**Product**
A tracked bomb disposal robot: a remote-controlled vehicle with an arm and gripper.

**Who and why**
Police bomb squads need to inspect, move or disrupt a suspect object while people stay away. They work in streets and buildings and service their robots in a small workshop with hand tools.

**Volume and price**
- 12 a year.
- Premium product: reliability comes before cost, but costs must suit a very small series.

**Getting there**
- Pass a 760 mm doorway.
- Stowed in the van: at most 2.2 m long and 1.35 m high.
- At most 400 kg, ready to run.
- Ground clearance of at least 100 mm.
- At least 2.5 km/h; climb 30°; turn on the spot on asphalt.
- 4 hours of mixed work from a 24 V supply, to match the squads' chargers.
- Rain, mud and dust.

**Doing the work**
- Lift 15 kg at full stretch, in any direction, on level ground.
- Reach 1.7 m ahead of the tracks.
- Grip objects up to 250 mm wide, and keep hold if power fails.
- Carry the squads' disruptor clamps on the hand: four M8 screws, 70 x 56 mm pattern.
- Pull a drag line with 250 N.
- Show the operator the road, the surroundings and the gripper.

**Control and safety**
- Work 250 m from the operator, including where radio is jammed or forbidden.
- One stop button halts all motion and makes the firing line safe; the pictures stay on.
- A dead robot can be pushed or towed away.

**Service**
- Batteries come out with the arm in place.

**Maker**
A special-vehicle builder with machining, sheet metal, welding, painting and electronics shops, and regular suppliers of castings, forgings, extrusions, mouldings, rubber goods, gears, printed parts and coatings.

**Design reasoning**

**What the doorway and the 15 kg demand**

1. **Width comes first.** I leave 15 mm a side in the door, so the robot is 730 mm wide. Two 130 mm tracks and a 430 mm hull leave 20 mm between hull and track.

2. **The arm sets the torques.** With a wide object in the jaws, 15 kg hangs 2.0 m from the shoulder: 147 N x 2.0 m = 294 N m. The arm's own 54 kg adds about 485, so the shoulder carries some 780 N m. The elbow carries about 430 and the wrist 192.

3. **Asphalt sets the traction.** At 300 kg, 0.905 m between end axles and friction 0.9, turning takes 0.9 x 2943 x 0.905 / 4 = 600 N m. Over 0.6 m between tracks that is 1000 N a side, or 190 N m at the band's 190 mm radius. A 30° slope needs only 140 plus rolling losses.

**A track driven by friction**

4. **Rubber bands over tyres.** Six bare wheels would leave 66 mm gaps for a step's edge to enter. A toothed track would need drive teeth on its inside and sprockets of its own to match. So each band runs over three 3.50-8 tyres, driven by friction. It is built on a steel former: inner rubber, an aramid ply wound taut, then tread. The former's girth fixes its length.

5. **The tyres tension it.** Free, they would be 8 mm larger in radius, which gives 2π x 8 = 50 mm of take-up. With wet friction of 0.4, one end tyre passes the motor's rated 209 / 0.185 = 1130 N if its slack run holds 450 N. Inflation should give some 2 kN, still to be tested.

6. **One gear motor a side.** It sits on the rear axle and gives 209 N m rated, 315 peak. Two 10B-1 chains drive the middle and front axles. If all 315 N m went forward, the chain would pull 315 / 0.0432 = 7.3 kN, a third of its breaking load. Idlers in slots are set from outside. Pull knobs in the rear wall release the brakes for towing.

**Keeping it upright**

7. **Lead batteries, low down.** Two 12 V 90 Ah blocks stand on the hull floor. Lithium would save about 35 kg, but that weight is ballast. With the arm out sideways, the moment about the turret is 845 N m. At 315 kg with load, the centre of mass lies 0.27 m off the middle; at 280 kg it would lie 0.31 m off. The track's edge is at 0.365 m.

8. **The deck doesn't carry the arm.** The pedestal's six M10 screws pass through it into two 20 mm webs, which a cross beam ties to the hull sides. At the shoulder's peak torque of 1128 N m, the worst screw sees about 3 kN.

**An arm that folds like a Z**

9. **Three sections, folded back and forward.** A telescopic boom could shorten too, but not reach round an object. Links of 575 and 615 mm and a hand of about 1 m do both.

10. **Drives inside the joints.** A linear actuator on a 100 mm lever would need 7.8 kN, and could not swing the shoulder's 215°. Each joint therefore gets a hollow cartridge: a 160:1 strain wave gear, frameless motor, brake and driver board. Rated torques:
   - shoulder: 795 N m
   - turret and elbow: 586 N m
   - forearm roll and wrist: 224 N m. With the wrist bent sideways, the roll carries the wrist's load.
   - hand roll: 36 N m, enough for 15 kg held 0.24 m off its axis

   The brakes hold 1040 N m at the three large joints and 256 at the others. Gear friction aside, they slip before a gear reaches its momentary limit.

11. **Turret bearing.** One crossed roller ring of 100 x 140 x 16 carries the arm. Eight M5 screws clamp it with 6 kN each; peak shoulder torque lifts at one with 4 x 1128 / (8 x 0.152) = 3.7 kN.

12. **Links of 6061-T6 tube.** Upper arm and forearm are 120 x 110 mm, and their 5 mm wall takes the countersunk M5 heads. Peak torque gives 23 MPa in the full wall, and roughly 85 at the screw holes.

13. **Leads run inside as far as the hand.** Slip rings serve the turret, both rolls and the camera pan. The harness parts at a plug under each pitch joint's far dome, so no length passes more than one hollow shaft.

**Jaws that stay shut**

14. **Parallel fingers on a worm.** Pivoting jaws would meet a wide object at an angle and push it out. Paired links keep the pads parallel from 0 to 300 mm. The worm's 4.8° lead locks itself without power. Each jaw gets 66 N m on a 150 mm link, so at least 440 N. At friction 0.3 two pads hold 264 N against the load's 147.

**Control where radio is banned**

15. **Radio plus 300 m of optical fibre.** The fibre pays out from a reel at the rear through a level winder, ceramic eyes and a guide rod. The eyes and the rod's flared mouth are rounded to 16 mm or more.

16. **A stop button with two contacts.** One cuts power to all 13 drives, and the tracks' and arm's brakes close. The other cuts the firing switch's supply, which shorts its line. Computer, cameras and radio stay on.

**Making twelve a year**

- Hull and deck box: laser-cut 5052, folded where needed and welded; the hull's cross beam, webs and screwed-on decks are 6061. The 12 mm hull sides give the axle housings' M8 screws full threads.
- Knuckles and cheeks: milled 6061, without casting patterns.
- Cartridge bodies and link tubes: turned. The output hub's bearing seat and pilot are cut in one chucking, the gear case's bearing seat in soft jaws.
- Axles: turned 42CrMo4, with 35 mm bearing seats.
- Joint domes: spun 3003. The mouth is turned 0.6 mm a side wider until past the screw holes, so their edges can't cut the O-ring.
- Rims: spun steel halves, welded.
- Gripper: milled 7075 links and fingers, bronze wheels, hardened stainless tips. The grease case is sintered PA12, which needs no mould.
- Bought: strain wave gears, motors, brakes, bearings, chains, tyres, cameras, radio, fibre reel, controllers.

**Assembly and service**

1. Weld and paint the hull; fit axles, chains and gear motors.
2. Fit batteries and supply; close the decks and mount the deck box.
3. Build each cartridge on the bench, and run in all but the turret's, which gets its output bearing in step 4.
4. Fit pedestal and turret, then the arm from the shoulder outward, plugging in the harness at each joint.
5. Fit the tower, then wheels; lay on the bands and inflate.
6. Zero the encoders; test stop circuit, brakes and a lift.

To change batteries, swing the arm clear, switch off the isolator, pull three plugs, undo the box's four screws, lift it off its buffers, remove hatch and strap, and undo the batteries' leads and gas hoses. The opening is 416 x 386 mm; the pair takes 339 x 306.

**Check against the brief**

- Doorway: met, 730 of 760 mm.
- Stowed size: met, about 1.94 x 1.21 of 2.2 x 1.35 m, from fingertips to guide rod.
- Mass: met. It is specified at 300 kg; adding up the pieces gives about 330, of 400 allowed.
- Clearance: met, 115 mm for 100.
- Speed: met, 46 rpm at 190 mm radius is 3.3 km/h, for 2.5.
- Slope: met on torque; grip to be tested.
- Turning on asphalt: to be tested. It needs 190 of 209 N m, and at 330 kg it would need all of them. Rolling losses then draw on the 315 N m peak, which lasts seconds. If that falls short, the gear motors need a higher ratio: 85:1 still gives 2.5 km/h.
- 4 hours: to be tested. 2160 Wh allows 540 W on average at nominal capacity, less at this discharge rate.
- 15 kg at full stretch: missed toward the rear. The elbow has room. At the wrist, objects under about 150 mm wide sit further out and ask up to 198 N m. Motors of 1.75 N m would give 196, so the wrist, and the forearm roll that takes the same load, have 2 N m: at an estimated 70% efficiency, 2 x 160 x 0.7 = 224 N m. These motors are 5 mm longer, which puts 0.25 kg more on the arm about 1 m out, or some 3 N m. With that the shoulder bears 783 N m with a wide object and 789 with a narrow one, of its 795. As the 795 rests on the same 70%, its torque must be measured before release. The tower keeps a level arm out of a sector of roughly 20° either side of straight back. Question to the buyer, to be answered before release: is it enough if the robot first turns on its tracks for a lift in that sector? If not, the tower must be rearranged, which the model doesn't have yet.
- Standing with that load sideways: to be tested. I estimate only 5 to 12° of cross slope to spare, so the computer's tilt sensor shortens the reach there.
- Reach: met, 1.94 m ahead of the tracks with jaws fully open, for 1.7.
- Grip: met, 300 mm opening and a self-locking worm, backed by the motor's spring-applied brake.
- Disruptor clamps: met, a mount on each side of the hand with four M8 threads at 70 x 56 mm. Recoil isn't shown: the buyer must name it, to check each mount's three M5 screws.
- Drag line: met. 250 N at most 18 mm from the bar puts 90 MPa in the 8 mm hook, whose 304 steel yields at about 205.
- Views: met, with a drive camera, a pan-tilt zoom camera and a hand camera.
- Distance: met on the robot's side, with 300 m of fibre. The operator's console is a separate unit.
- Stop: met only while the main contactor opens; welded shut, it would keep tracks and arm live. A second in series isn't in the model yet, nor is a stop within the operator's reach.
- Battery access: met by layout.
- Towing: to be tested. Both brakes release by hand, but the force to turn the 65:1 gear motors from the wheels isn't known.
- Rain, mud and dust: to be tested. Joints have lip seals and O-rings, the hand roll a sealed bearing; decks and lid have gaskets.
- Hand tools: enough for batteries, decks and box. Each pitch joint's near bearing is set in retaining compound, and a way to part it in a small workshop must be found.
- Reliability: not shown; the life of gears, bearings and bands must be worked out.
- Cost: not costed, which must be done before the first order. Milling each worm wheel's teeth singly is slow.
- In the folded pose the hand meets the shoulder knuckle before the wrist's own stop, so the controller must limit the wrist there, by the angles of elbow and forearm roll. The model has no such limit yet.

design.py (build123d, millimetres) builds the pieces and their assembly, and ends with product, the parts list, where each made piece names the folder of its shop programs. Part 1 of 6:

FILE: design.py
"""Tracked bomb disposal robot: six tyres in two tracks, a six-axis arm with a parallel gripper, a deck box and a camera tower. The front is -x."""
import functools
import math
from collections import defaultdict
from contextlib import contextmanager
from types import SimpleNamespace as Sizes

from build123d import *


# ---------------------------------------------------------------- screws (ISO metric coarse)
# Screws are of class 10.9 (12.9 in the reducers), zinc flake coated, and go in with a thread locker that also seals their holes.
# Spigots and flanges that close a room get flange sealant, which is not drawn
PITCH = {3: 0.5, 4: 0.7, 5: 0.8, 6: 1, 8: 1.25, 10: 1.5, 12: 1.75}
TAP_DRILL = {3: 2.5, 4: 3.3, 5: 4.2, 6: 5, 8: 6.8, 10: 8.5, 12: 10.2}
CLEAR = {3: 3.4, 4: 4.5, 5: 5.5, 6: 6.6, 8: 9, 10: 11, 12: 13.5}
COUNTERBORE = {3: 6.5, 4: 8, 5: 10, 6: 11, 8: 15, 10: 18}
CAP_HEAD = {3: 5.5, 4: 7, 5: 8.5, 6: 10, 8: 13, 10: 16, 12: 18}
BUTTON_HEAD = {3: (5.7, 1.65), 4: (7.6, 2.2), 5: (9.5, 2.75), 6: (10.5, 3.3), 8: (14, 4.4)}
KEY = {3: 2.5, 4: 3, 5: 4, 6: 5, 8: 6, 10: 8, 12: 10}
SUNK_HEAD = 2.24  # ISO 10642 head, in diameters
FLUSH = 0.3  # a countersunk head lies this far under a tube's crown
LEAD = -0.5  # lead-in chamfer on a corner of an outline
SLIP = 0.06  # play of a spigot, off the shaft
TIGHT = 0.02  # interference of a press fit
DOWEL_PLAY = 0.03  # in the piece that slips over a dowel
GLUE = 0.04  # play for retaining compound
HARD_COAT = 0.025  # hard anodising adds so much to a diameter
FLAT = 0.7  # depth of the flats that carry a rotor shaft's torque
GAP = 1  # between two links at a joint
X, Y, Z = Vector(1, 0, 0), Vector(0, 1, 0), Vector(0, 0, 1)
CUT = Mode.SUBTRACT

# ---------------------------------------------------------------- running gear
CHAIN_PITCH, ROLLER, TEETH, TOOTH_W = 15.875, 10.16, 17, 9.1  # ISO 606 10B-1
SPROCKET_D, SPROCKET_L = CHAIN_PITCH / math.sin(math.pi / TEETH), 23
AXLE_PITCH, AXLE_Z = 28.5 * CHAIN_PITCH, 205
AXLES = {"front": -AXLE_PITCH, "middle": 0, "rear": AXLE_PITCH}
WHEEL_Y, TYRE_R, TYRE_W, TREAD_BARS, TREAD_DEEP = 300, 185, 99, 14, 20
TYRE_SQUEEZE = 8  # inflated, a 3.50-8 tyre would be so much larger in radius than the band lets it be
RIM_SEAT, RIM_D, RIM_W, RIM_T, WHEEL_PCD = 203, 220, 45, 3, 90  # 8 inch bead seat
TRACK_W, TRACK_T, GROOVE_DEEP, CLEATS = 130, 20, 9, 36
PLY_W, PLY_T, PLY_COVER, PLY_END = 120, 2, 4, 12  # the cords in the band
LUG_W, LUG_H, LUG_T, LUG_BACK = 58, 68, 15, 7
# along an axle, from the robot's middle plane
INNER_BEARING, OUTER_BEARING, AXLE_BEARING = 205, 253, (35, 72, 17)  # 6207
HOUSING_END, HOUSING_PILOT, HOUSING_PCD, HOUSING_FLANGE, HUB_END, HUB_D = 279, 84, 106, 13, 318, 45
SEAT_D, KEY_W, KEY_H, KEY_DEEP = 30, 8, 7, 4  # DIN 6885
REAR_CHAIN_Y, GEARBOX_W, TORQUE_ARM = 191, 110, 135
FRONT_CHAIN_Y, GEARBOX_Y = REAR_CHAIN_Y - SPROCKET_L, REAR_CHAIN_Y + TOOTH_W / 2 - SPROCKET_L - GEARBOX_W / 2
IDLER_TEETH, IDLER_W, IDLER_RISE, STUD_D = 13, 18, 75, 16  # at the top of its slot an idler takes up 24 mm, 2% of its chain
IDLER_R = CHAIN_PITCH / math.sin(math.pi / IDLER_TEETH) / 2
IDLER_Z = AXLE_Z + SPROCKET_D / 2 - IDLER_R
CHAINS = (("rear", "middle", AXLE_PITCH / 2, REAR_CHAIN_Y), ("middle", "front", -AXLE_PITCH / 2, FRONT_CHAIN_Y))
CHAIN_LINKS = round(2 * AXLE_PITCH / CHAIN_PITCH) + TEETH

# ---------------------------------------------------------------- hull
HULL_Y, SIDE_T, TUB_T, DECK_T, DECK_Z, FLOOR_Z = 215, 12, 6, 10, 390, 115
GASKET_T, GASKET_SET, LEDGE_W, LEDGE_T = 5, 3.4, 10, 6  # closed-cell foam, squeezed by 32%
HULL_TOP = DECK_Z - DECK_T
HULL_FRONT, HULL_NOSE, HULL_REAR, HULL_SEAM, DECK_SEAM, HATCH_SEAM = -476, -520, 536, -400, -300, 140
NOSE_LINE = [(HULL_FRONT, HULL_TOP), (HULL_FRONT, 326), (HULL_NOSE, 282), (HULL_NOSE, 165), (-470, FLOOR_Z), (HULL_SEAM, FLOOR_Z)]
FLOOR_LINE = [(HULL_SEAM, FLOOR_Z), (490, FLOOR_Z), (HULL_REAR, 161), (HULL_REAR, HULL_TOP)]
TUB_BEND = 10
FRONT_DECK_SCREWS, HATCH_SCREWS, REAR_DECK_SCREWS = (-456, -408, -360, -312), (-281, -147, -13, 121), (159, 276, 393, 510)
BEAM_T, BEAM_H, WEB_Z, BEAM_PORT = 20, 60, 330, (-78, 352)  # the frame under the turret
BATTERY, BATTERY_X, STRAP_T, STRAP_W, NIPPLE_Y = (169, 306, 210), (-169, 0.5), 3, 90, -76  # 12 V 90 Ah
POST_Y, POST_H, LUG_L, POST_FUSE_L, TAB_T = 123, 12, 34, 48, 3  # the batteries' posts and what is screwed on them
LOOM_Z, LOOM_D, LOOM_CLIPS, MAIN_LEAD, MAIN_CLIPS = 358, 13, (-220, -20, 180), 9, (180, 320)  # leads along the hull's left and right side
# DIN 3016 P-clips: the bundle, from its axis to the stud, and the rubber's straight run and its angle round the loop
MAIN_CLIP, LOOM_CLIP = Sizes(d=MAIN_LEAD, hole=13, run=5.03, arc=283, grams=(5.2, 1)), Sizes(d=LOOM_D, hole=14, run=6.21, arc=290, grams=(6.1, 1.4))
CLIP_W, CLIP_T, CLIP_BEND, CLIP_LEGS, LINER_T, LINER_W = 12, 0.8, 1.5, 1.8, 1.5, 14.4
CLIP_WALL, STUD_FLANGE = CLIP_T + LINER_T, 1
CONTROLLER_X, CONTACTOR_X, FUSE_X = 225, 340, 424
CHARGE_AT, VENT_AT, GAS_AT, RELEASE_AT = (-120, 338), (-160, 346), [(-NIPPLE_Y, 354), (NIPPLE_Y, 354)], (104, 294)  # in the rear wall
MASTER_AT, MASTER_L, MASTER_STUDS = (122, 335), 62, 13  # the battery isolator in the rear wall
FUSE_HATCH, FUSE_HATCH_RIM, FUSE_COVER_T, FUSE_GASKET = (-56, 56, 200, 330), 20, 4, (2, 1.7)
DRIVE_CAMERA_Z, HITCH_Z, HITCH_PIN, HITCH_DROP = 362, 245, (-566, 276), 9

# ---------------------------------------------------------------- deck box
BOX_X, BOX_Y, BOX_Z, BOX_T, BOX_CORNER, LID_T = (-272, 350), 157, (420, 537.6), 4, 10, 4
LATCH_X, HINGE_X = (-150, 238), (-128, 206)
BOOT_AT, BOOT_D = (290, 0), 80
# All that leaves the box goes by three push-pull plugs: two on the deck, which are reached from inside it through the boot, and one on its rear wall
HULL_LINK = Sizes(name="Hull", at=(BOOT_AT[0], 14), m=30, thread=20, flats=36, plug=48, poles="16 poles of 10 A and 2 coaxial")
FIRING_LINK = Sizes(name="Firing", at=(BOOT_AT[0], -22), m=16, thread=20, flats=19, plug=48, poles="2 poles and screen, shorted when unplugged")
TOWER_LINK = Sizes(name="Tower", at=(60, 450), m=20, thread=10, flats=24, plug=26, poles="16 poles of 5 A and 1 coaxial")
SOCKET_H = 8
BUFFERS = [(x, y) for x in (-235, 315) for y in (-85, 85)]
COMPUTER_X, POWER_BOARD_X, POWER_BOARD = -110, 150, (140, 100)
POWER_PLUGS = {"supply": (54, -26), "computer": (-60, -30), "stop": (0, -40), "key": (24, -40), "firing": (54, -2), "tower": (54, 26)}
STOP_AT, FIRING_AT, ISOLATOR_AT = (-112, 512), (-118, 458), (298, 482)
PCB_T, STANDOFF = 1.6, 10

# ---------------------------------------------------------------- tower
TOWER_T, MAST_X, MAST, MAST_TOP, TUBE_WALL = 8, 562, 80, 714, 3
TOWER_Z = DECK_Z + TOWER_T
MAST_DRAIN = (MAST_X + 24, 0)  # behind the hull
TOWER_SCREWS = [(405, -150), (405, 150), (510, -90), (510, 150)]
PAN_BOX_X, PAN_BOX_Y, PAN_BOX_TOP, PAN_X, HEAD_Z = (520, 632), 66, 804, 598, 838
TILT_AT, TILT_MOTOR_AT = (-63, 75), (40, 75)  # from the pan axis and the head's underside
HEAD_Y, HEAD_PLATE_T, HEAD_R, HEAD_BACK, HEAD_H, BELT_COVER_T = 42, 10, 56, 74, 106, 18
PULLEYS, BELT_T, BELT_W = (50.9, 20.4), 1.2, 9  # 80 and 32 teeth of 2 mm
RADIO_X, RADIO_Y, RADIO_Z = (412, 472), (-20, 196), (570, 722)
REEL_X, REEL_Y, REEL_TOP, REEL_T, SPOOL_AT, SPOOL_D = (550, 700), (-192, -56), 690, 3, (612, 588), 166
POST_AT, POST, POST_TOP, GUIDE_AT = (468, -140), 40, 697, 686
GUIDE_ANGLE, GUIDE_L, GUIDE_D, GUIDE_WALL, FIBRE_D = 29, 385, 20, 3, 1.6
FIBRE_BEND, EYE_D, EYE_L, EYE_THROAT, EYE_R = 16, 14, 26, 5, 25  # the tether's least bend radius, and the ceramic eyes that keep it
GUIDE_SLEEVE = (32, 130)

# ---------------------------------------------------------------- drive cartridges: z = 0 is the output face, the motor lies behind it
# Cup-type strain wave gear sets of the usual sizes: the circular spline (d, spline, bolt circle, pilot), the flexspline (cup, reach from its boss to the circular spline,
# boss, floor, bore, bolt circle), and average, repeated peak and momentary torque
GEAR_45 = dict(gear=45, d=155, spline=19, pcd=140, n=8, m=8, pilot=124, cup=115, reach=38, boss=72, floor=6, bore=36, cup_pcd=54, cup_m=12, torques=(819, 1147, 2033), gear_grams=2300)
GEAR_40 = dict(gear=40, d=135, spline=17, pcd=122, n=12, m=6, pilot=110, cup=102, reach=34, boss=64, floor=7, bore=32, cup_pcd=50, cup_m=10, torques=(586, 841, 1530), gear_grams=1700)
GEAR_32 = dict(gear=32, d=110, spline=14, pcd=100, n=8, m=5, pilot=90, cup=82, reach=28, boss=52, floor=6, bore=26, cup_pcd=40, cup_m=8, torques=(281, 484, 892), gear_grams=890)
GEAR_25 = dict(gear=25, d=85, spline=10, pcd=75, n=8, m=4, pilot=67, cup=63, reach=24, boss=40, floor=5, bore=20, cup_pcd=30, cup_m=6, torques=(140, 229, 408), gear_grams=420)
# DIN 471 circlips: thickness, groove and its width, height of the lugs, width at the back, gap
CIRCLIP_30 = Sizes(t=1.5, groove=28.6, width=1.6, lug=5, back=3.5, gap=4.2, grams=3.2)
CIRCLIP_20 = Sizes(t=1.2, groove=19, width=1.3, lug=4, back=2.6, gap=3.6, grams=1.3)
# The two rear ends: cable tube (as drawn, and at its turned ends) with its bush and magnet ring, rotor bearing, brake and driver board
LARGE_REAR = dict(stock=22, tube=20, bush=23, magnet=30, journal=30, race=42, clip=CIRCLIP_30, brake=90, brake_t=19, brake_m=4, brake_bolt=25, holds=6.5, brake_grams=620, board=108, board_pcd=65)
MEDIUM_REAR = dict(stock=15, tube=14, bush=16, magnet=22, journal=20, race=32, clip=CIRCLIP_20, brake=60, brake_t=15, brake_m=3, brake_bolt=20, holds=1.6, brake_grams=220, board=78, board_pcd=49)
HEAVY = Sizes(name="Shoulder", **GEAR_45, **LARGE_REAR, rollers=(90, 106, 8), hub_t=15, bolt=90, tie=30, out_pcd=78, out_n=12, out_m=8, hub=95, seal=110, lip=13,
              can=120, flange=6, stator=104, stack=41, gap=78, rotor=62, ends=5, lead=5.5, cable=6.5, half=56, drum=162, ring=136, cheek=20)  # the drum is larger than its domes
LARGE = Sizes(name="Large", **GEAR_40, **LARGE_REAR, rollers=(90, 106, 8), hub_t=14, bolt=80, tie=30, out_pcd=76, out_n=12, out_m=8, hub=95, seal=110, lip=13,
              can=110, flange=6, stator=94, stack=40, gap=70, rotor=56, ends=5, lead=5.5, cable=5.5, half=56, drum=146, ring=126, cheek=20)
MEDIUM = Sizes(name="Medium", **GEAR_32, **MEDIUM_REAR, rollers=(60, 90, 13), hub_t=15, bolt=70, tie=25, out_pcd=49, out_n=8, out_m=6, hub=70, seal=85, lip=9,
               can=80, flange=5, stator=68, stack=35, gap=50, rotor=40, ends=5, lead=4, cable=4.5, half=46, drum=122, ring=96, cheek=16)
SMALL = Sizes(name="Small", **GEAR_25, **MEDIUM_REAR, rollers=(50, 66, 8), hub_t=13, bolt=60, tie=20, out_pcd=42, out_n=8, out_m=4, hub=55, lip=9,
              can=60, flange=5, stator=50, stack=14, gap=35, rotor=26, ends=4, lead=3.5, cable=0)
BUS_IN, BUS_OUT, MOTOR_PLUG, BRAKE_PLUG = 180, 270, 90, 315  # where the plugs stand round a driver board
RATIO, CAP_T, RACE_W, SEAL_W, RING_W, SPACER, SLIP_RING_T = 160, 9, 7, 8, 8, 7, 3.6
PILOT_H, PILOT_PLAY, BUSH_L, TUBE_SEAT = 4, 0.03, 10, 22
CAP_PILOT, CAP_LIP, END_PLAY = 3, 2, 0.05  # the rotor bearing's outer ring lies between the cap's lip and the brake's spigot
BRAKE_HUB_L, SPLINES, SPLINE_W, SPLINE_PLAY = 12, 12, 3, 0.08
# Slip ring capsules close the shafts of all axes that turn half a turn or more each way, so that no lead is twisted there. Their leads end in plugs.
STUB_L = 12
SLIP_RINGS = {
    "turret": Sizes(name="Turret slip ring", bore=LARGE.tube - 2, stub=14, d=54, long=72, pcd=LARGE.board_pcd, grams=340, ways="4 ways of 20 A, 18 of 8 A and one for 75 ohm video"),
    "forearm roll": Sizes(name="Forearm slip ring", bore=MEDIUM.tube - 2, stub=10, d=30, long=50, pcd=MEDIUM.board_pcd, grams=90, ways="16 ways of 8 A and one for 75 ohm video"),
    "hand roll": Sizes(name="Slip ring", bore=SMALL.tube - 2, stub=8, d=20, long=24, pcd=SMALL.board_pcd, grams=28, ways="12 ways, 5 A each"),
    "camera pan": Sizes(name="Pan slip ring", bore=8, stub=6, d=16, long=20, pcd=24, grams=14, ways="10 ways of 2 A and one for 75 ohm video")}
WAY_W, LEAD_Y = 16, 12  # width of the cables' ways; the motor's lead passes the cap beside them
DRIVER_AMPS = {"Shoulder": 18, "Large": 15, "Medium": 7, "Small": 7}
for size in (HEAVY, LARGE, MEDIUM, SMALL):
    size.spline_z = -size.hub_t - size.reach  # front of the circular spline
    size.long = size.spline - size.spline_z
    size.stack_z = -size.long - 2 - size.ends  # front of the laminations
    size.cap_z = size.stack_z - size.stack - size.ends - 4  # end of the can
    size.race_z = size.cap_z + CAP_PILOT - CAP_LIP - RACE_W  # back of the rotor bearing
    size.brake_z = size.cap_z - CAP_T
    size.land_z = size.brake_z - 1  # end of the journal behind the circlip, and front of the brake's hub
    size.board_z = size.brake_z - size.brake_t - SPACER
    size.end_z = size.board_z - 8  # end of the cable tube
    size.can_end = size.can - 1.2 * bool(size.cable)  # the trunnion bearing passes over it
    size.cap_sunk = 3.2 if size.brake > size.stator else 0  # heads under the brake
    size.groove_r = size.can / 2 - size.cable / 2 - 0.2  # where the cables pass under the trunnion bearing
    size.lead_from = math.sqrt((size.stator / 2 - 5.5) ** 2 - LEAD_Y ** 2)  # at the winding
    size.lead_x = math.sqrt(((size.brake + size.lead) / 2 + 2) ** 2 - LEAD_Y ** 2)  # beside the brake
    size.board_flat = math.floor(size.lead_x - size.lead / 2 - 0.5)
    size.plug_r = size.board / 2 - 7

# ---------------------------------------------------------------- arm
TURRET_X, PEDESTAL, PEDESTAL_FOOT, FOOT_T = -392, (160, 220), 244, 15
PEDESTAL_TOP, NECK_TOP, DISC_TOP, NECK_D, NECK_PCD = 470, 520, 570, 164, 152
TURRET_BEARING, TURRET_SEAL = (100, 140, 16), (110, 130, 12)
NIP = 0.25  # the neck stands on the bearing's outer ring, so far over the pedestal; a ring 0.1 under its width is still clamped
PEDESTAL_Y, RIB_T, RIB_TOP = PEDESTAL_FOOT / 2 - 12, 6, 40
PEDESTAL_SCREWS, PEDESTAL_RIBS = [(x, y) for x in (-56, 0, 56) for y in (-PEDESTAL_Y, PEDESTAL_Y)], (-77, -28, 28, 77)
PEDESTAL_DOWELS, DOWEL_SLOT = [(-62, -62), (62, 62)], 3  # the second stands in a slot that points at the first, and is so much longer than wide
SHOULDER_AHEAD, SHOULDER_Z, HEAD_LENGTH, HEAD_HEIGHT = 96, 708, 144, 68
HEAD_SCREWS = [(x, y) for x in (-54, 54) for y in (-18, 18)]
UPPER_ANGLE, UPPER_L, UPPER_OFFSET, UPPER_TUBE = 6, 575, 78, (155, 465)
FORE_ANGLE, FORE_L, FORE_OFFSET, FORE_TUBE = 159, 615, 75, (108, 315)
HAND_ANGLE, HAND_TUBE = 244.5, (140, 330)
TUBE_D, TUBE_BORE, HAND_D, HAND_BORE, SPIGOT, NECK_HALF = 120, 110, 110, 102, 24, 64
FORK_BASE_T, SLEEVE, SLEEVE_D, END_RING, END_RING_SCREWS = 30, (285, 415), 128, 16, 16
WRIST_FORK, WRIST_FORK_D, WRIST_FLAT, WRIST_R = (417, 527), 112, 470, 58
DOME_T, DOME_SPIGOT = 2, 14
MOUTH_RELIEF, MOUTH_L, MOUTH_R = 0.6, 7.5, 0.5  # a dome's mouth clears its O-ring until past the screw holes
RING_LEAD_ANGLE, RING_LEAD_R = 20, 1  # the ring's lead-in behind it, with rounded edges (ISO 3601-2)
RING_LEAD_END = MOUTH_L + MOUTH_RELIEF / math.tan(math.radians(RING_LEAD_ANGLE))
CHANNEL_CORNER, CHANNEL_COVER_T, COLLAR = 5, 2, 7.5
JOINT_SOCKET, JOINT_PLUG, JOINT_SOCKET_PITCH = (9, 38, 5.5), (9, 24, 6.5), 31  # the harness parts under the far dome of each pitch joint
BIG_DOME, FAR_DOME = Sizes(d=140, straight=41, crown=44), Sizes(d=112, straight=20, crown=24)
WRIST_CAP_D, WRIST_CAP_L, WRIST_CAP_BOSS, WRIST_CAP_PCD, EAR_HALF, EAR_TOP = 88, 70, (66, 81), 102, 25, 75
# the three forks, each about its joint's axis: screws and dowels of the cheeks, and where the cable leaves the fork's base
SHOULDER_FORK = Sizes(drive=HEAVY, m=8, screws=[(38, 100), (38, 124), (154, 84), (154, 124)], dowel=8, dowels=[(62, 98), (132, 104)], cable=(SHOULDER_AHEAD, 108))
FORK_X = UPPER_TUBE[1] + FORK_BASE_T / 2 - UPPER_L
ELBOW_FORK = Sizes(drive=LARGE, m=8, screws=[(FORK_X, UPPER_OFFSET + y) for y in (-51, -22, 22, 51)], dowel=8, dowels=[(FORK_X, UPPER_OFFSET + y) for y in (-36.5, 36.5)], cable=(FORK_X, UPPER_OFFSET))
WRIST_CHEEKS = Sizes(drive=MEDIUM, m=6, screws=[(x, y) for x in (-134, -99) for y in (-19, 19)], dowel=6, dowels=[(-116.5, -19), (-116.5, 19)], cable=(-116.5, 0))
COVER_AT, COVER = (94, 94), (68, 68, 22)  # harness cover on the shoulder's near cheek
ROLL_OUT, ROLL_STEP, ROLL_END, ROLL_D, NOSE_BEARING = 392, 440, 528, 122, (100, 116, 8)
MOUNT_X, MOUNT_SCREWS, RAIL, RAIL_W, RAIL_T = (334, 436), (348, 385, 422), (112, 436), 74, 3
RAIL_SCREWS, DEVICE_SCREWS = (124, 362, 420), (165, 280, 400, 424)
DUCT, DUCT_T, DUCT_SCREWS, GLAND_X = (142, 322), 1.5, range(176, 297, 15), 99
KNOB_X, KNOB_Z, MOUNT_HALF = (350, 420), 50, 44
CAMERA_LEAD, FIRING_LEAD, GLAND_H = 3.5, 2.5, 18
FIRING_PORT = (190, 158)  # where the firing lead leaves the hand tube: along it, and round it

# ---------------------------------------------------------------- gripper: x along the hand from the palm's back, y across the jaws
PALM_X, PALM_T, PALM_HALF, PLATE_T, NOSE_X = 540, 18, 30, 6, (90, 108)
MODULE, WHEEL_TEETH, WORM_D, WHEEL_W, WORM_X, BACKLASH = 2.5, 21, 29.5, 18, (36, 84), 0.3
THROAT_R, WHEEL_D = 16, 61  # the teeth are hollowed round the worm, a little wider than it
PIVOT = (60, (MODULE * WHEEL_TEETH + WORM_D) / 2)
IDLER = (-24, 42)  # the second link's pins, from the first's
LINK_L, JAW_ANGLE, PAD_Y, PAD_T, PIN_D, LOCK_R = 150, 43, 27, 7, 10, 15
FINGER_L, TIP_END, TIP_SCREWS, PAD_X = 190, 258, (150, 172), (70, 132)
TIP_T, NOSE_HALF = 5, 24
WORM_BEARING, THRUST_BEARING, JAW_MOTOR_D, JAW_MOTOR_L, JAW_MOTOR_PCD, JAW_SHAFT = (17, 35, 10), (17, 40, 12), 52, 124, 45, 12
PALM_SCREWS = [(y, z) for y in (-39, 39) for z in (-18, 18)]
PLATE_SCREWS = [(PALM_T / 2, -52), (PALM_T / 2, 52), (sum(NOSE_X) / 2, -17), (sum(NOSE_X) / 2, 17)]


# ================================================================ features
HOLES, PROFILES, CUT_HOLE = [], [], [lambda hole: True]


def piece(make):
    """Builds a piece once, and keeps its hole table and turned profile with it. make.blank() gives it before drilling."""
    def build(*sizes, keep=lambda hole: True):
        HOLES.clear(), PROFILES.clear()
        CUT_HOLE[0] = keep
        part = make(*sizes)
        part.holes, part.profiles = HOLES[:], PROFILES[:]
        return part

    made = {}

    @functools.wraps(make)
    def once(*sizes):
        if repr(sizes) not in made:
            made[repr(sizes)] = build(*sizes)
        return made[repr(sizes)]

    once.blank = lambda *sizes, keep=lambda hole: False: build(*sizes, keep=keep)
    return once


def polar(r, angle):
    return r * math.cos(math.radians(angle)), r * math.sin(math.radians(angle))


def tangent(point, r, side, centre=(0, 0)):
    """Where the line from a point touches a circle; side 1 is anticlockwise of the point."""
    x, y = point[0] - centre[0], point[1] - centre[1]
    u, v = polar(r, math.degrees(math.atan2(y, x) + side * math.acos(r / math.hypot(x, y))))
    return centre[0] + u, centre[1] + v


def corners(points):
    """Each corner (x, y[, r]) as the points that replace it: one, a chamfer's two (r < 0) or a fillet's three."""
    out = []
    for before, (x, y, *r), after in zip(points[-1:] + points[:-1], points, points[1:] + points[:1]):
        p = Vector(x, y)
        a, b = ((Vector(*q[:2]) - p).normalized() for q in (before, after))
        if not r or not r[0]:
            out.append([p])
        elif r[0] < 0:
            out.append([p - a * r[0], p - b * r[0]])
        else:
            half = math.radians(a.get_angle(b)) / 2
            reach = r[0] / math.tan(half)
            out.append([p + a * reach, p + (a + b).normalized() * (r[0] / math.sin(half) - r[0]), p + b * reach])
    return out


def outline(points, plane=Plane.XY):
    """A sketch through corners (x, y), (x, y, fillet) or (x, y, -chamfer)."""
    edges, spots = [], corners(points)
    for here, following in zip(spots, spots[1:] + spots[:1]):
        if len(here) > 1:
            edges.append(Edge.make_line(*here) if len(here) == 2 else Edge.make_three_point_arc(*here))
        if (here[-1] - following[0]).length > 1e-6:
            edges.append(Edge.make_line(here[-1], following[0]))
    return Face(Wire(edges)).moved(Location(plane))


def bent(line, t, r):
    """The corners of a strip of thickness t that lies left of a line, with inside bend radius r."""
    line = [Vector(*p) for p in line]
    ways = [(b - a).normalized() for a, b in zip(line, line[1:])]
    right, left = [], []
    for p, a, b in zip(line, ways[:1] + ways, ways + ways[-1:]):
        turning = a.cross(b).Z
        q = p + Z.cross(a + b) * (t / (1 + a.dot(b)))
        radii = (0, 0) if abs(turning) < 1e-6 else (r + t, r) if turning > 0 else (r, r + t)
        right.append((p.X, p.Y, radii[0])), left.append((q.X, q.Y, radii[1]))
    return right + left[::-1]


def turned(profile):
    """Revolves corners (diameter, z[, r]) about z."""
    PROFILES.append([(d / 2, *rest) for d, *rest in profile])
    revolve(outline(PROFILES[-1], Plane.XZ), Axis.Z)


def slab(points, start, end, mode=Mode.ADD, plane=Plane.XY):
    """Extrudes an outline from start to end along its plane's normal."""
    extrude(outline(points, plane.offset(start)), amount=end - start, dir=plane.z_dir, mode=mode)


def oblong(x0, x1, y0, y1, r=0):
    return [(x0, y0, r), (x1, y0, r), (x1, y1, r), (x0, y1, r)]


def block(x0, x1, y0, y1, z0, z1, r=0, mode=Mode.ADD):
    slab(oblong(x0, x1, y0, y1, r), z0, z1, mode)


def disc(d, start, end, at=(0, 0), mode=Mode.ADD, plane=Plane.XY):
    with Locations(Location(plane) * Pos(*at, (start + end) / 2)):
        Cylinder(d / 2, abs(end - start), mode=mode)


def seat(d, mouth, floor, at=(0, 0), plane=Plane.XY, mode=CUT):
    """A bore with a lead-in at its mouth."""
    lead = math.copysign(LEAD, mouth - floor)
    wall = [(d / 2 + (-LEAD if mode is CUT else LEAD), mouth), (d / 2, mouth - lead), (d / 2, floor)]
    with Locations(Location(plane) * Pos(*at)):
        add(Solid.revolve(outline([(0, mouth), *wall, (0, floor)], Plane.XZ), 360, Axis.Z), mode=mode)


def spigot(d, tip, root, at=(0, 0), plane=Plane.XY):
    """A round boss with a lead-in at its tip."""
    seat(d, tip, root, at, plane, Mode.ADD)


SIDE = Plane((0, 0, 0), x_dir=X, z_dir=-Y)  # x and z as seen from the near side
END = Plane((0, 0, 0), x_dir=Y, z_dir=X)  # y and z, along x


def spot(at, out=Z):
    """A place on a face, with z pointing out of the metal."""
    return Location(Plane(Vector(at), z_dir=out))


def spots(points, z, out=1, plane=Plane.XY):
    return [spot(plane.from_local_coords((x, y, z)), plane.z_dir * out) for x, y in points]


def circle(pcd, n, z, out=1, start=None, plane=Plane.XY, at=(0, 0)):
    """A bolt circle; without a start it straddles the x axis."""
    points = [polar(pcd / 2, (180 / n if start is None else start) + k * 360 / n) for k in range(n)]
    return spots([(at[0] + x, at[1] + y) for x, y in points], z, out, plane)


def around(d, n, z, start=None, plane=Plane.XY, at=(0, 0)):
    """Places round a tube, pointing outward."""
    ways = [polar(1, (180 / n if start is None else start) + k * 360 / n) for k in range(n)]
    return [spot(plane.from_local_coords((at[0] + x * d / 2, at[1] + y * d / 2, z)), plane.x_dir * x + plane.y_dir * y) for x, y in ways]


def hole(places, kind, d, depth, **more):
    """Holes into the metal. more: bore (d, depth) of a counterbore, cone (d, sunk by) of a countersink, pilot (d, depth) of a tap drill, fine: a fine thread's pitch."""
    table = [Sizes(**{"bore": None, "cone": None, "pilot": None, "fine": None, "through": False, **more}, at=place.position, out=Plane(place).z_dir, kind=kind, d=d, depth=depth) for place in places]
    HOLES.extend(table)
    first = table[0]
    if not CUT_HOLE[0](first):
        return
    wall = [(d / 2, 0), (d / 2, -depth)]
    if first.bore:
        wall = [(first.bore[0] / 2, 0), (first.bore[0] / 2, -first.bore[1]), (d / 2, -first.bore[1]), wall[1]]
    if first.cone:
        top = first.cone[0] / 2 + first.cone[1]
        wall = [(top, 0), (d / 2, d / 2 - top), wall[1]]
    if first.pilot:
        wall += [(first.pilot[0] / 2, -depth), (first.pilot[0] / 2, -first.pilot[1])]
    tool = Solid.revolve(outline([(0, 0), *wall, (0, wall[-1][1])], Plane.XZ), 360, Axis.Z)
    with Locations(*places):
        add(tool, mode=CUT)


def drilled(places, d, depth, through=True):
    hole(places, "plain", d, depth, through=through)


def cleared(places, m, depth, sunk=0):
    hole(places, "plain", CLEAR[m], depth, through=True, bore=(COUNTERBORE[m], sunk) if sunk else None)


def countersunk(places, m, depth, sunk=0):
    hole(places, "plain", CLEAR[m], depth, through=True, cone=(SUNK_HEAD * m, sunk))


def tapped(places, m, depth, through=False):
    hole(places, "tap", m, depth, through=through, pilot=None if through else (TAP_DRILL[m], depth + 2 * PITCH[m]))


def reamed(places, d, depth, through=False):
    hole(places, "ream", d, depth, through=through, pilot=None if through else (round(d) - (0.2 if d < 13 else 0.5), depth + 1))


def hexagon(flats, start, end, at=(0, 0), mode=Mode.ADD):
    slab([(at[0] + x, at[1] + y) for x, y in (polar(flats / math.sqrt(3), 60 * k) for k in range(6))], start, end, mode)


# ================================================================ standard parts
@piece
def make_screw(kind, m, length):
    shank = [(m, -length, -0.12 * m), (0, -length)]
    with BuildPart() as screw:
        if kind == "Cap":
            turned([(0, m), (CAP_HEAD[m], m, -0.1 * m), (CAP_HEAD[m], 0), (m, 0), *shank])
            hexagon(KEY[m], 0.45 * m, m, mode=CUT)
        elif kind == "Button":
            d, h = BUTTON_HEAD[m]
            turned([(0, h), (0.9 * m, h), (0.9 * d, 0.4 * h), (d, 0.15 * h), (d, 0), (m, 0), *shank])
            hexagon(0.6 * m, 0.4 * h, h, mode=CUT)
        elif kind == "Flat":
            turned([(0, 0), (SUNK_HEAD * m, 0), (m, (m - SUNK_HEAD * m) / 2), *shank])
            hexagon(0.6 * m, -0.44 * m, 0, mode=CUT)
        else:
            turned([(0, 0), (m, 0), *shank])
            hexagon(1.6 * m, 0, 0.64 * m)
    return screw.part


@piece
def make_ring(bore, d, width):
    """A washer, spacer, seal or bearing ring, standing on z = 0."""
    with BuildPart() as ring:
        edge = -min(0.3, (d - bore) / 8)
        turned([(bore, 0, edge), (d, 0, edge), (d, width, edge), (bore, width, edge)])
    return ring.part


@piece
def make_pin(d, length):
    with BuildPart() as pin:
        turned([(0, 0), (d, 0, LEAD), (d, length, LEAD), (0, length)])
    return pin.part


@piece
def make_o_ring(bore, cord):
    with BuildPart() as ring:
        Torus((bore + cord) / 2, cord / 2)
    return ring.part


@piece
def make_key(length, form):
    """Form A has two round ends, form AB one."""
    half, r = length / 2, KEY_W / 2
    with BuildPart() as key:
        slab([(-half, -r, r * (form == "A")), (half, -r, r), (half, r, r), (-half, r, r * (form == "A"))], 0, KEY_H)
    return key.part


@piece
def make_circlip(clip):
    """As it sits in its groove; it thins toward its lugs."""
    r, ear = clip.groove / 2, clip.gap / 2 + 2
    with BuildPart() as ring:
        disc(clip.groove + 1.6 * clip.back, 0, clip.t, (0, 0.2 * clip.back))
        block(-ear - 2, ear + 2, -r - clip.lug, 0, 0, clip.t)
        disc(clip.groove + 2 * clip.lug, 0, clip.t, mode=Mode.INTERSECT)
        disc(clip.groove, 0, clip.t, mode=CUT)
        block(-clip.gap / 2, clip.gap / 2, -clip.groove, 0, 0, clip.t, mode=CUT)
        drilled(spots([(side * ear, -math.sqrt((r + clip.lug - 2) ** 2 - ear ** 2)) for side in (-1, 1)], clip.t), 2, clip.t)
    return ring.part


@piece
def make_p_clip(clip):
    """The bundle runs along y over the origin, and the stud stands at +x."""
    r, bend, end = clip.d / 2 + LINER_T + CLIP_T / 2, CLIP_BEND + CLIP_T / 2, clip.hole + CLIP_W / 2
    middle, upper = r + CLIP_T / 2, CLIP_LEGS - CLIP_T / 2
    fall = math.degrees(math.asin((middle - upper - bend) / (r + bend)))
    knee = polar(r + bend, fall)[0]
    with BuildPart() as band:
        with BuildLine(Plane.XZ) as path:
            Line((end, CLIP_T / 2), (0, CLIP_T / 2))
            CenterArc((0, middle), r, -90, -270 - fall)
            CenterArc((knee, upper + bend), bend, 180 - fall, 90 + fall)
            Line((knee, upper), (end, upper))
        with BuildSketch(Plane((end, 0, CLIP_T / 2), x_dir=Y, z_dir=-X)):
            Rectangle(CLIP_W, CLIP_T)
        sweep(path=path.line)
        disc(5.3, -5, 5, (clip.hole, 0), CUT)
        fillet(band.edges().filter_by(Axis.Z).group_by(Axis.X)[-1], 0.4 * CLIP_W)
    return band.part


@piece
def make_p_clip_liner(clip):
    with BuildPart() as liner:
        with BuildSketch(Plane.YZ) as channel:  # it grips the band's edges
            with Locations((0, LINER_T / 2)):
                Rectangle(LINER_W, CLIP_WALL + CLIP_T)
            with Locations((0, CLIP_T / 2)):
                Rectangle(CLIP_W + 0.1, CLIP_T + 0.1, mode=CUT)
            with Locations((0, -0.5)):
                Rectangle(CLIP_W - 4, 1.2, mode=CUT)
        extrude(amount=clip.run)
        revolve(channel.sketch, Axis((0, 0, clip.d / 2 + CLIP_WALL), Y), clip.arc)
        split(bisect_by=Plane.XY)
    return liner.part


@piece
def make_lock_nut():
    """ISO 7040, M5."""
    with BuildPart() as nut:
        hexagon(8, 0, 4.7)
        turned([(0, 4.7), (7.5, 4.7), (7.5, 6.2, -0.55), (0, 6.2)])
        disc(5, 0, 6.2, mode=CUT)
    return nut.part


@piece
def make_weld_stud():
    """M5 x 12, with a large flange for the clip to stand on."""
    with BuildPart() as stud:
        turned([(0, 0), (9, 0), (9, STUD_FLANGE), (5, STUD_FLANGE), (5, 12, LEAD), (0, 12)])
    return stud.part


@piece
def make_standoff():
    with BuildPart() as post:
        hexagon(5.5, 0, STANDOFF)
        tapped([spot((0, 0, STANDOFF))], 3, STANDOFF, through=True)
    return post.part


# ================================================================ drive cartridges
def case_bolts(s, z, out=-1):
    return circle(s.pcd, s.n, z, out)


def output_bolts(s, z, out=1):
    """The first place of the circle is the dowel's."""
    return circle(s.out_pcd, s.out_n, z, out)[1:]


def output_dowel(s, z):
    return circle(s.out_pcd, s.out_n, z)[:1]


def cup_screws(s, z):
    return circle(s.cup_pcd, 8, z, -1, start=0 if s.out_n == 8 else None)


def tie_screws(s, z):
    """They hold a cartridge together until it is bolted in."""
    return circle(s.pcd, 2, z, -1, start=90)


def cap_screws(s, z):
    return circle((s.can_end + s.stator) / 2, 4, z, -1)


def brake_screws(s, z):
    return circle(s.brake - 8, 3, z, -1, start=0)


def board_screws(s, z, out=-1):
    return circle(s.board_pcd, 3, z, out, start=60)


def slip_ring_screws(ring, z):
    return circle(ring.pcd, 3, z, -1, start=60)


def pilot_bore(s):
    """Corners of the bore for the output hub's pilot, in a turned piece that stands on the hub."""
    return (s.bore, PILOT_H + 0.5), (s.bore, 0, LEAD)


def output_holes(s, face, top):
    """For the screws and the dowel, in the piece that a drive turns."""
    cleared(output_bolts(s, top), s.out_m, top - face)
    reamed(output_dowel(s, top), s.out_m + DOWEL_PLAY, top - face, through=True)


def flat(d, start, end, mode):
    """Cuts the flat on a shaft of that diameter, or adds it to a D-bore."""
    block(d / 2 - FLAT + GLUE * (mode is not CUT), d / 2 + 1, -6, 6, start, end, mode=mode)


@piece
def make_circular_spline(s):
    """The gear set's teeth are left off"""
    with BuildPart() as spline:
        turned([(s.cup + 0.2, -s.long), (s.d - 2 * SLIP, -s.long, LEAD), (s.d - 2 * SLIP, s.spline_z, LEAD), (s.pilot - PILOT_PLAY, s.spline_z), (s.pilot - PILOT_PLAY, s.spline_z + 3, LEAD), (s.cup + 0.2, s.spline_z + 3)])
        cleared(case_bolts(s, -s.long), s.m, s.spline)
        cleared(tie_screws(s, -s.long), 3, s.spline)
    return spline.part


@piece
def make_flexspline(s):
    face, rim = -s.hub_t, 0.5 - s.long
    with BuildPart() as cup:
        turned([(s.bore, face, LEAD), (s.boss, face), (s.boss, face - 2), (s.cup, face - 2, 2), (s.cup, rim), (s.cup - 2, rim), (s.cup - 2, face - 3, 1), (s.boss, face - 3), (s.boss, face - s.floor), (s.bore, face - s.floor)])
        cleared(cup_screws(s, face - s.floor), s.cup_m, s.floor)
    return cup.part


@piece
def make_wave_generator(s):
    front, back, hub = s.spline_z + 2, -s.long - 3, s.journal + 8
    with BuildPart() as plug:
        turned([(s.journal, front), (s.cup - 2.2, front, LEAD), (s.cup - 2.2, 1 - s.long), (hub, 1 - s.long), (hub, back), (s.journal, back, LEAD)])
        flat(s.journal, back + 1.5, front, Mode.ADD)
    return plug.part


@piece
def make_gear_case(s):
    """Centres the circular spline on the output bearing, and presses that bearing's outer ring against the housing's lip."""
    _, race, wide = s.rollers
    with BuildPart() as case:
        turned([(race + GLUE, 0, LEAD), (s.d - SLIP, 0, -0.8), (s.d - SLIP, s.spline_z, LEAD), (s.pilot, s.spline_z, LEAD), (s.pilot, -wide - 5), (race - 5, -wide - 5), (race - 5, -wide), (race + GLUE, -wide)])
        cleared(case_bolts(s, s.spline_z), s.m, -s.spline_z)
        tapped(tie_screws(s, s.spline_z), 3, 9)
    return case.part


@piece
def make_output_hub(s):
    """Carries the output bearing's inner ring, and has a pilot for the flexspline and one for the piece that it turns. Its mouth is rounded for the cables."""
    (seat_d, _, wide), pilot, bore, back = s.rollers, s.bore - PILOT_PLAY, s.tube + 2 * GLUE, -s.hub_t
    with BuildPart() as hub:
        turned([(s.tube - 2, PILOT_H, 2), (pilot, PILOT_H, LEAD), (pilot, 0), (seat_d - GLUE, 0, LEAD), (seat_d - GLUE, -wide), (seat_d + 5, -wide), (seat_d + 5, back, LEAD),
                (pilot, back), (pilot, back - PILOT_H, LEAD), (bore, back - PILOT_H, LEAD), (bore, 0), (s.tube - 2, 0)])
        tapped(output_bolts(s, 0), s.out_m, s.hub_t, through=True)
        reamed(output_dowel(s, 0), s.out_m - TIGHT, s.hub_t, through=True)
        tapped(cup_screws(s, back), s.cup_m, s.hub_t, through=True)
    return hub.part


@piece
def make_motor_can(s):
    """Holds the stator; in a pitch joint it is also the trunnion of the near cheek's bearing."""
    back = -s.long - s.flange
    end = -2 * s.half + s.lip - GAP - RING_W if s.cable else None
    trunnion = [(s.can - GLUE, back), (s.can - GLUE, end + 0.6), (s.can_end, end)] if s.cable else [(s.can, back)]
    with BuildPart() as can:
        turned([(s.stator - 3.5, -s.long - 1), (s.cup + 3, -s.long - 1), (s.cup + 3, -s.long), (s.d - SLIP, -s.long, LEAD), (s.d - SLIP, back, LEAD), *trunnion, (s.can_end, s.cap_z, LEAD),
                (s.stator + 0.05, s.cap_z, LEAD), (s.stator + 0.05, s.stack_z), (s.stator - 3.5, s.stack_z)])
        if s.cable:
            slab(oblong(-WAY_W / 2, WAY_W / 2, s.cap_z - 8, back - 5, 4), s.groove_r - s.cable / 2 - 0.1, s.can, CUT, END)
        cleared(case_bolts(s, back), s.m, s.flange)
        cleared(tie_screws(s, back), 3, s.flange)
        tapped(cap_screws(s, s.cap_z), 3, 9)
    return can.part


@piece
def make_motor_cap(s):
    """The rotor bearing goes in from behind, against a lip that takes the wave generator's pull into the cup."""
    inner, lip = s.cap_z + CAP_PILOT, s.race_z + RACE_W
    with BuildPart() as cap:
        turned([(s.race + GLUE, s.brake_z, LEAD), (s.can_end, s.brake_z, LEAD), (s.can_end, s.cap_z), (s.stator - SLIP, s.cap_z), (s.stator - SLIP, inner, LEAD),
                (s.race - 4, inner, LEAD), (s.race - 4, lip), (s.race + GLUE, lip)])
        if s.cable:
            block(s.groove_r - s.cable / 2 - 0.1, s.can, -WAY_W / 2, LEAD_Y + 3.5, s.brake_z, inner, 4, CUT)
        block(round(s.lead_from - 2), s.can, LEAD_Y - 3.5, LEAD_Y + 3.5, s.brake_z, inner, 3.49, CUT)  # open, so that the lead is laid in with its plugs on
        if s.cap_sunk:
            for k in range(4):
                slab(oblong((s.can + s.stator) / 4 - 3.4, s.can, -3.4, 3.4, 3.39), s.brake_z, s.brake_z + s.cap_sunk, CUT, Plane.XY.rotated((0, 0, 45 + 90 * k)))
        cleared(cap_screws(s, s.brake_z + s.cap_sunk), 3, CAP_T - s.cap_sunk)
        tapped(brake_screws(s, s.brake_z), s.brake_m, 6 if s.brake > s.stator else 7.4)  # shallower where they lie outside the pilot
    return cap.part


@piece
def make_rotor_shaft(s):
    """Its bearing's inner ring lies between a shoulder and a circlip (DIN 471), which bears 5 kN or more; the gear's thrust is 0.5 kN at most."""
    front, shoulder, end, seat_d = -s.long + 10.5, s.race_z + RACE_W, s.board_z + 2, s.journal + 0.01
    groove = [(seat_d, s.race_z), (s.clip.groove, s.race_z), (s.clip.groove, s.race_z - s.clip.width), (seat_d, s.race_z - s.clip.width)]
    with BuildPart() as shaft:
        turned([(s.bush, front, LEAD), (s.journal + TIGHT, front, LEAD), (s.journal + TIGHT, -s.long - 3), (s.rotor + 3, -s.long - 3), (s.rotor + 3, s.stack_z), (s.rotor - GLUE, s.stack_z),
                (s.rotor - GLUE, s.stack_z - s.stack, LEAD), (s.journal + 3, s.stack_z - s.stack), (s.journal + 3, shoulder), (seat_d, shoulder), *groove, (seat_d, s.land_z),
                (s.journal - 0.5, s.land_z), (s.journal - 0.5, end, -0.3), (s.bush, end, -0.3)])
        flat(s.journal, -s.long - 2, front, CUT)  # for the wave generator
        flat(s.journal - 0.5, end, s.land_z, CUT)  # for the brake's hub
    return shaft.part


@piece
def make_cable_tube(s):
    """Drawn tube, clear of the rotor shaft. Both ends are turned (h7) to come to size with their coat: one for the hub, the other for the bush and the magnet ring."""
    seat_d, bore = s.tube - HARD_COAT, s.tube - 2
    with BuildPart() as tube:
        turned([(bore, 0), (seat_d, 0, -0.3), (seat_d, -TUBE_SEAT), (s.stock, -TUBE_SEAT), (s.stock, s.end_z + TUBE_SEAT), (seat_d, s.end_z + TUBE_SEAT), (seat_d, s.end_z, -0.3), (bore, s.end_z)])
    return tube.part


@piece
def make_stator(s):
    front, back = s.stack_z, s.stack_z - s.stack
    with BuildPart() as stator:
        turned([(s.gap, front), (s.gap + 2.6, front), (s.gap + 2.6, front + s.ends, -1), (s.stator - 4.4, front + s.ends, -1), (s.stator - 4.4, front), (s.stator, front),
                (s.stator, back), (s.stator - 4.4, back), (s.stator - 4.4, back - s.ends, -1), (s.gap + 2.6, back - s.ends, -1), (s.gap + 2.6, back), (s.gap, back)])
    return stator.part

@piece
def make_brake(s):
    """Coil, springs, armature and counter plate, drawn released. Its spigot centres it in the rotor bearing's seat."""
    back, face, bore, mouth, tip = s.brake_z - s.brake_t, s.brake_z, s.journal + 10, s.race - 2.6, s.race_z - END_PLAY
    with BuildPart() as brake:
        turned([(mouth, tip), (s.race - PILOT_PLAY, tip, -0.3), (s.race - PILOT_PLAY, face), (s.brake, face), (s.brake, back, LEAD), (bore, back), (bore, face - 6),
                (s.brake - 15, face - 6), (s.brake - 15, face - 2), (mouth, face - 2)])
        cleared(brake_screws(s, back), s.brake_m, s.brake_t)
        tapped(board_screws(s, back), 3, 7.4)
    return brake.part


def splines(s, play, mode):
    """The outside of a brake's hub, or with play the bore of its disc."""
    disc(s.journal + 5 + 2 * play, s.land_z - BRAKE_HUB_L, s.land_z, mode=mode)
    with Locations((0, 0, s.land_z - BRAKE_HUB_L / 2)), PolarLocations(s.journal / 2 + 2.5, SPLINES):
        Box(3 + 2 * play, SPLINE_W + play, BRAKE_HUB_L, mode=mode)


@piece
def make_brake_hub(s):
    with BuildPart() as hub:
        splines(s, 0, Mode.ADD)
        disc(s.journal - 0.5 + GLUE, s.land_z - BRAKE_HUB_L, s.land_z, mode=CUT)
        flat(s.journal - 0.5, s.land_z - BRAKE_HUB_L, s.land_z, Mode.ADD)
    return hub.part


@piece
def make_brake_disc(s):
    """Slides on the hub's splines, so that the springs pinch it on both faces and put no load on the rotor bearing."""
    with BuildPart() as rotor:
        disc(s.brake - 16, s.brake_z - 5.8, s.brake_z - 2.2)
        splines(s, SPLINE_PLAY, CUT)
    return rotor.part


@piece
def make_driver_board(s):
    """Its hole passes over the output's magnet ring; the cables come round its flat to the plugs, which all face away from the brake."""
    with BuildPart() as board:
        disc(s.board, 0, PCB_T)
        disc(s.magnet + 1, 0, PCB_T, mode=CUT)
        block(s.board_flat, s.board, -s.board, s.board, 0, PCB_T, mode=CUT)
        drilled(board_screws(s, PCB_T, 1), 3.2, PCB_T)
    return board.part


@piece
def make_slip_ring(ring, moving):
    """z = 0 at the end of the hollow shaft that turns its stub."""
    flange, bore = ring.pcd + 7, ring.stub + 0.2
    with BuildPart() as half:
        if moving:
            turned([(0, STUB_L), (ring.stub, STUB_L, LEAD), (ring.stub, -10), (0, -10)])
        else:
            turned([(bore, -0.6), (flange, -0.6), (flange, -SLIP_RING_T), (ring.d, -SLIP_RING_T), (ring.d, -ring.long), (0, -ring.long), (0, -10.3), (bore, -10.3)])
            cleared(slip_ring_screws(ring, -SLIP_RING_T), 3, SLIP_RING_T - 0.6)
    return half.part


# ================================================================ turret
@piece
def make_pedestal():
    """About the turret's axis, standing on z = 0."""
    top, (long, wide), s = PEDESTAL_TOP - DECK_Z, PEDESTAL, LARGE
    toe, wall = PEDESTAL_FOOT / 2, wide / 2 - 10
    with BuildPart() as pedestal:
        slab([(-toe, 0), (toe, 0), (toe, FOOT_T), (wall + 5, RIB_TOP), (-wall - 5, RIB_TOP), (-toe, FOOT_T)], -long / 2, long / 2, plane=END)
        block(-long / 2, long / 2, -wall, wall, RIB_TOP, top, 6)
        for side in (-1, 1):  # the screws stand between ribs
            for x0, x1 in zip(PEDESTAL_RIBS, PEDESTAL_RIBS[1:]):
                block(x0 + RIB_T / 2, x1 - RIB_T / 2, *sorted((side * wall, side * wide)), FOOT_T, top, 9.9, CUT)
        spigot(TURRET_BEARING[1] - SLIP, top + 4, top)
        seat(s.d, 0, top - s.lip)
        disc(s.seal, 0, top + 4, mode=CUT)
        disc(TURRET_BEARING[1] - 7, top, top + 4, mode=CUT)
        for side in (-1, 1):  # pockets from below
            block(-56, 56, *sorted((side * 74, side * 94)), 0, 40, 9.9, CUT)
        tapped(case_bolts(s, top - s.lip), s.m, s.lip, through=True)
        tapped(circle(NECK_PCD, 8, top), 5, 12)
        cleared(spots(PEDESTAL_SCREWS, FOOT_T), 10, FOOT_T)
        (x0, y0), (x1, y1) = PEDESTAL_DOWELS
        reamed(spots([(x0, y0)], 0, -1), 8 + DOWEL_PLAY, 11)
        with BuildSketch(), Locations((x1, y1)):
            SlotCenterToCenter(DOWEL_SLOT, 8 + DOWEL_PLAY, rotation=math.degrees(math.atan2(y1 - y0, x1 - x0)))
        extrude(amount=11, mode=CUT)
    return pedestal.part


@piece
def make_turret_neck():
    """Its eight screws clamp the bearing's outer ring on the pedestal's spigot with 6 kN each; the shoulder's peak torque lifts at one of them with 3.7."""
    high, (_, race, wide), (_, seal, seal_w) = NECK_TOP - PEDESTAL_TOP, TURRET_BEARING, TURRET_SEAL
    with BuildPart() as neck:
        turned([(race + GLUE, NIP, LEAD), (NECK_D, NIP, LEAD), (NECK_D, high - 16), (NECK_D - 3, high - 16), (NECK_D - 3, high - 12), (NECK_D, high - 12), (NECK_D, high, -1),
                (seal, high, LEAD), (seal, high - seal_w), (seal - 4, high - seal_w), (seal - 4, 4 + wide), (race + GLUE, 4 + wide)])
        hole(circle(NECK_PCD, 8, high), "plain", CLEAR[5], high - NIP, through=True, bore=(9, 8))
    return neck.part


DISC_H, DISC_FLOOR, DISC_BORE = DISC_TOP - (PEDESTAL_TOP - LARGE.lip), 12, 92


@piece
def make_turret_spacer():
    """The turret has one bearing, the large one. This sleeve stands on the output hub's collar and presses its inner ring against the disc; it is faced to suit on assembly."""
    (seat_d, race, wide), top = LARGE.rollers, LARGE.lip + 4
    with BuildPart() as spacer:
        turned([(seat_d + SLIP, -wide, LEAD), (race - 1, -wide, -2.5), (race - 1, top), (TURRET_BEARING[0] + 0.2, top, -0.3), (TURRET_BEARING[0] + 0.2, -0.5), (seat_d + SLIP, -0.5)])
    return spacer.part


@piece
def make_turret_disc():
    """z = 0 on the reducer's output."""
    s = LARGE
    under, shoulder = DISC_H - (DISC_TOP - NECK_TOP) + 2, s.lip + 4 + TURRET_BEARING[2]
    with BuildPart() as turret:
        turned([(s.tube + 4, PILOT_H + 0.5), *pilot_bore(s), (TURRET_BEARING[0] - GLUE, 0, -1), (TURRET_BEARING[0] - GLUE, shoulder), (TURRET_SEAL[0], shoulder, -1), (TURRET_SEAL[0], under), (NECK_D - 4, under, -1), (NECK_D - 4, DISC_H, -1),
                (DISC_BORE, DISC_H, LEAD), (DISC_BORE, DISC_FLOOR), (s.tube + 4, DISC_FLOOR, -1)])
        output_holes(s, 0, DISC_FLOOR)
        tapped(spots(HEAD_SCREWS, DISC_H), 10, 24)
    return turret.part


def cheek_seats(fork, shift, half, plane=Plane.XY):
    """Threads and dowel holes for both cheeks."""
    moved = lambda points: [(x + shift[0], y + shift[1]) for x, y in points]
    for side in (-1, 1):
        tapped(spots(moved(fork.screws), side * half, side, plane), fork.m, 2 * fork.m + 0.5 if fork.m > 6 else 11)
        reamed(spots(moved(fork.dowels), side * half, side, plane), fork.dowel, 11)


HEAD_STEP, HEAD_GRIP = 16, 32


@piece
def make_turret_head():
    half, long = LARGE.half + GAP, HEAD_LENGTH / 2
    fork = Plane((-SHOULDER_AHEAD, 0, SHOULDER_Z - DISC_TOP), x_dir=X, z_dir=Y)
    with BuildPart() as head:
        block(-long, long, -half, half, 0, HEAD_HEIGHT)
        block(-long, -40, -half, half, HEAD_HEIGHT - HEAD_STEP, HEAD_HEIGHT, mode=CUT)  # room for the knuckle
        spigot(DISC_BORE - SLIP, -3, 0)
        disc(64, -3, 50, mode=CUT)
        cheek_seats(SHOULDER_FORK, (0, 0), half, fork)
        for side in (-1, 1):
            drilled(spots([SHOULDER_FORK.cable], side * half, side, fork), 22, half - 20, through=False)
        for x, y in HEAD_SCREWS:
            top = HEAD_HEIGHT - HEAD_STEP * (x < 0)
            cleared([spot((x, y, top))], 10, top, top - HEAD_GRIP)
    return head.part


# ================================================================ pitch joints: z is the joint's axis, +z the far side
def ring_groove(dome, s):
    """Root, middle and width of the groove for a dome's O-ring of 2 mm cord."""
    return dome.d - 2 * DOME_T - 3.2, s.cheek + DOME_SPIGOT - 3.2, 2.7


def collar_groove(s):
    """The same for the greased O-ring that closes a knuckle's open side."""
    return s.d - 3.2, 3.2 - COLLAR, 2.7


def o_ring_groove(root, middle, width):
    revolve(outline(oblong(root / 2, root / 2 + 4, middle - width / 2, middle + width / 2), Plane.XZ), Axis.Z, mode=CUT)


def channel_way(fork):
    """x along the cable's channel in the far cheek."""
    return Plane((0, 0, 0), x_dir=(*fork.cable, 0), z_dir=Z)


def socket_at(s):
    """Radius and height at which the harness comes up from the channel, through the floor of the far cheek's pocket."""
    return s.hub / 2 + 5, s.cheek - 8


def socket_seat(fork):
    x, floor = socket_at(fork.drive)
    return Location(channel_way(fork)) * Pos(x, 0, floor)


def socket_rise(fork):
    """The socket's spacers leave room for the bus's bend."""
    return 15 if fork.drive is MEDIUM else 20


def socket_screws(z):
    return circle(JOINT_SOCKET_PITCH, 2, z, start=90)


@piece
def make_joint_connector(plug):
    """The socket, standing on z = 0, or the plug on it."""
    (wide, long, high), low = (JOINT_PLUG, JOINT_SOCKET[2]) if plug else (JOINT_SOCKET, 0)
    shell = [(-3, -10.5, 1), (3, -9.5, 1), (3, 9.5, 1), (-3, 10.5, 1)]  # it fits one way only
    with BuildPart() as half:
        block(-wide / 2, wide / 2, -long / 2, long / 2, low, low + high, 1.5 if plug else 4.4)
        slab(shell, JOINT_SOCKET[2] - 3, JOINT_SOCKET[2], Mode.ADD if plug else CUT)
        if not plug:
            cleared(socket_screws(high), 3, high)
    return half.part
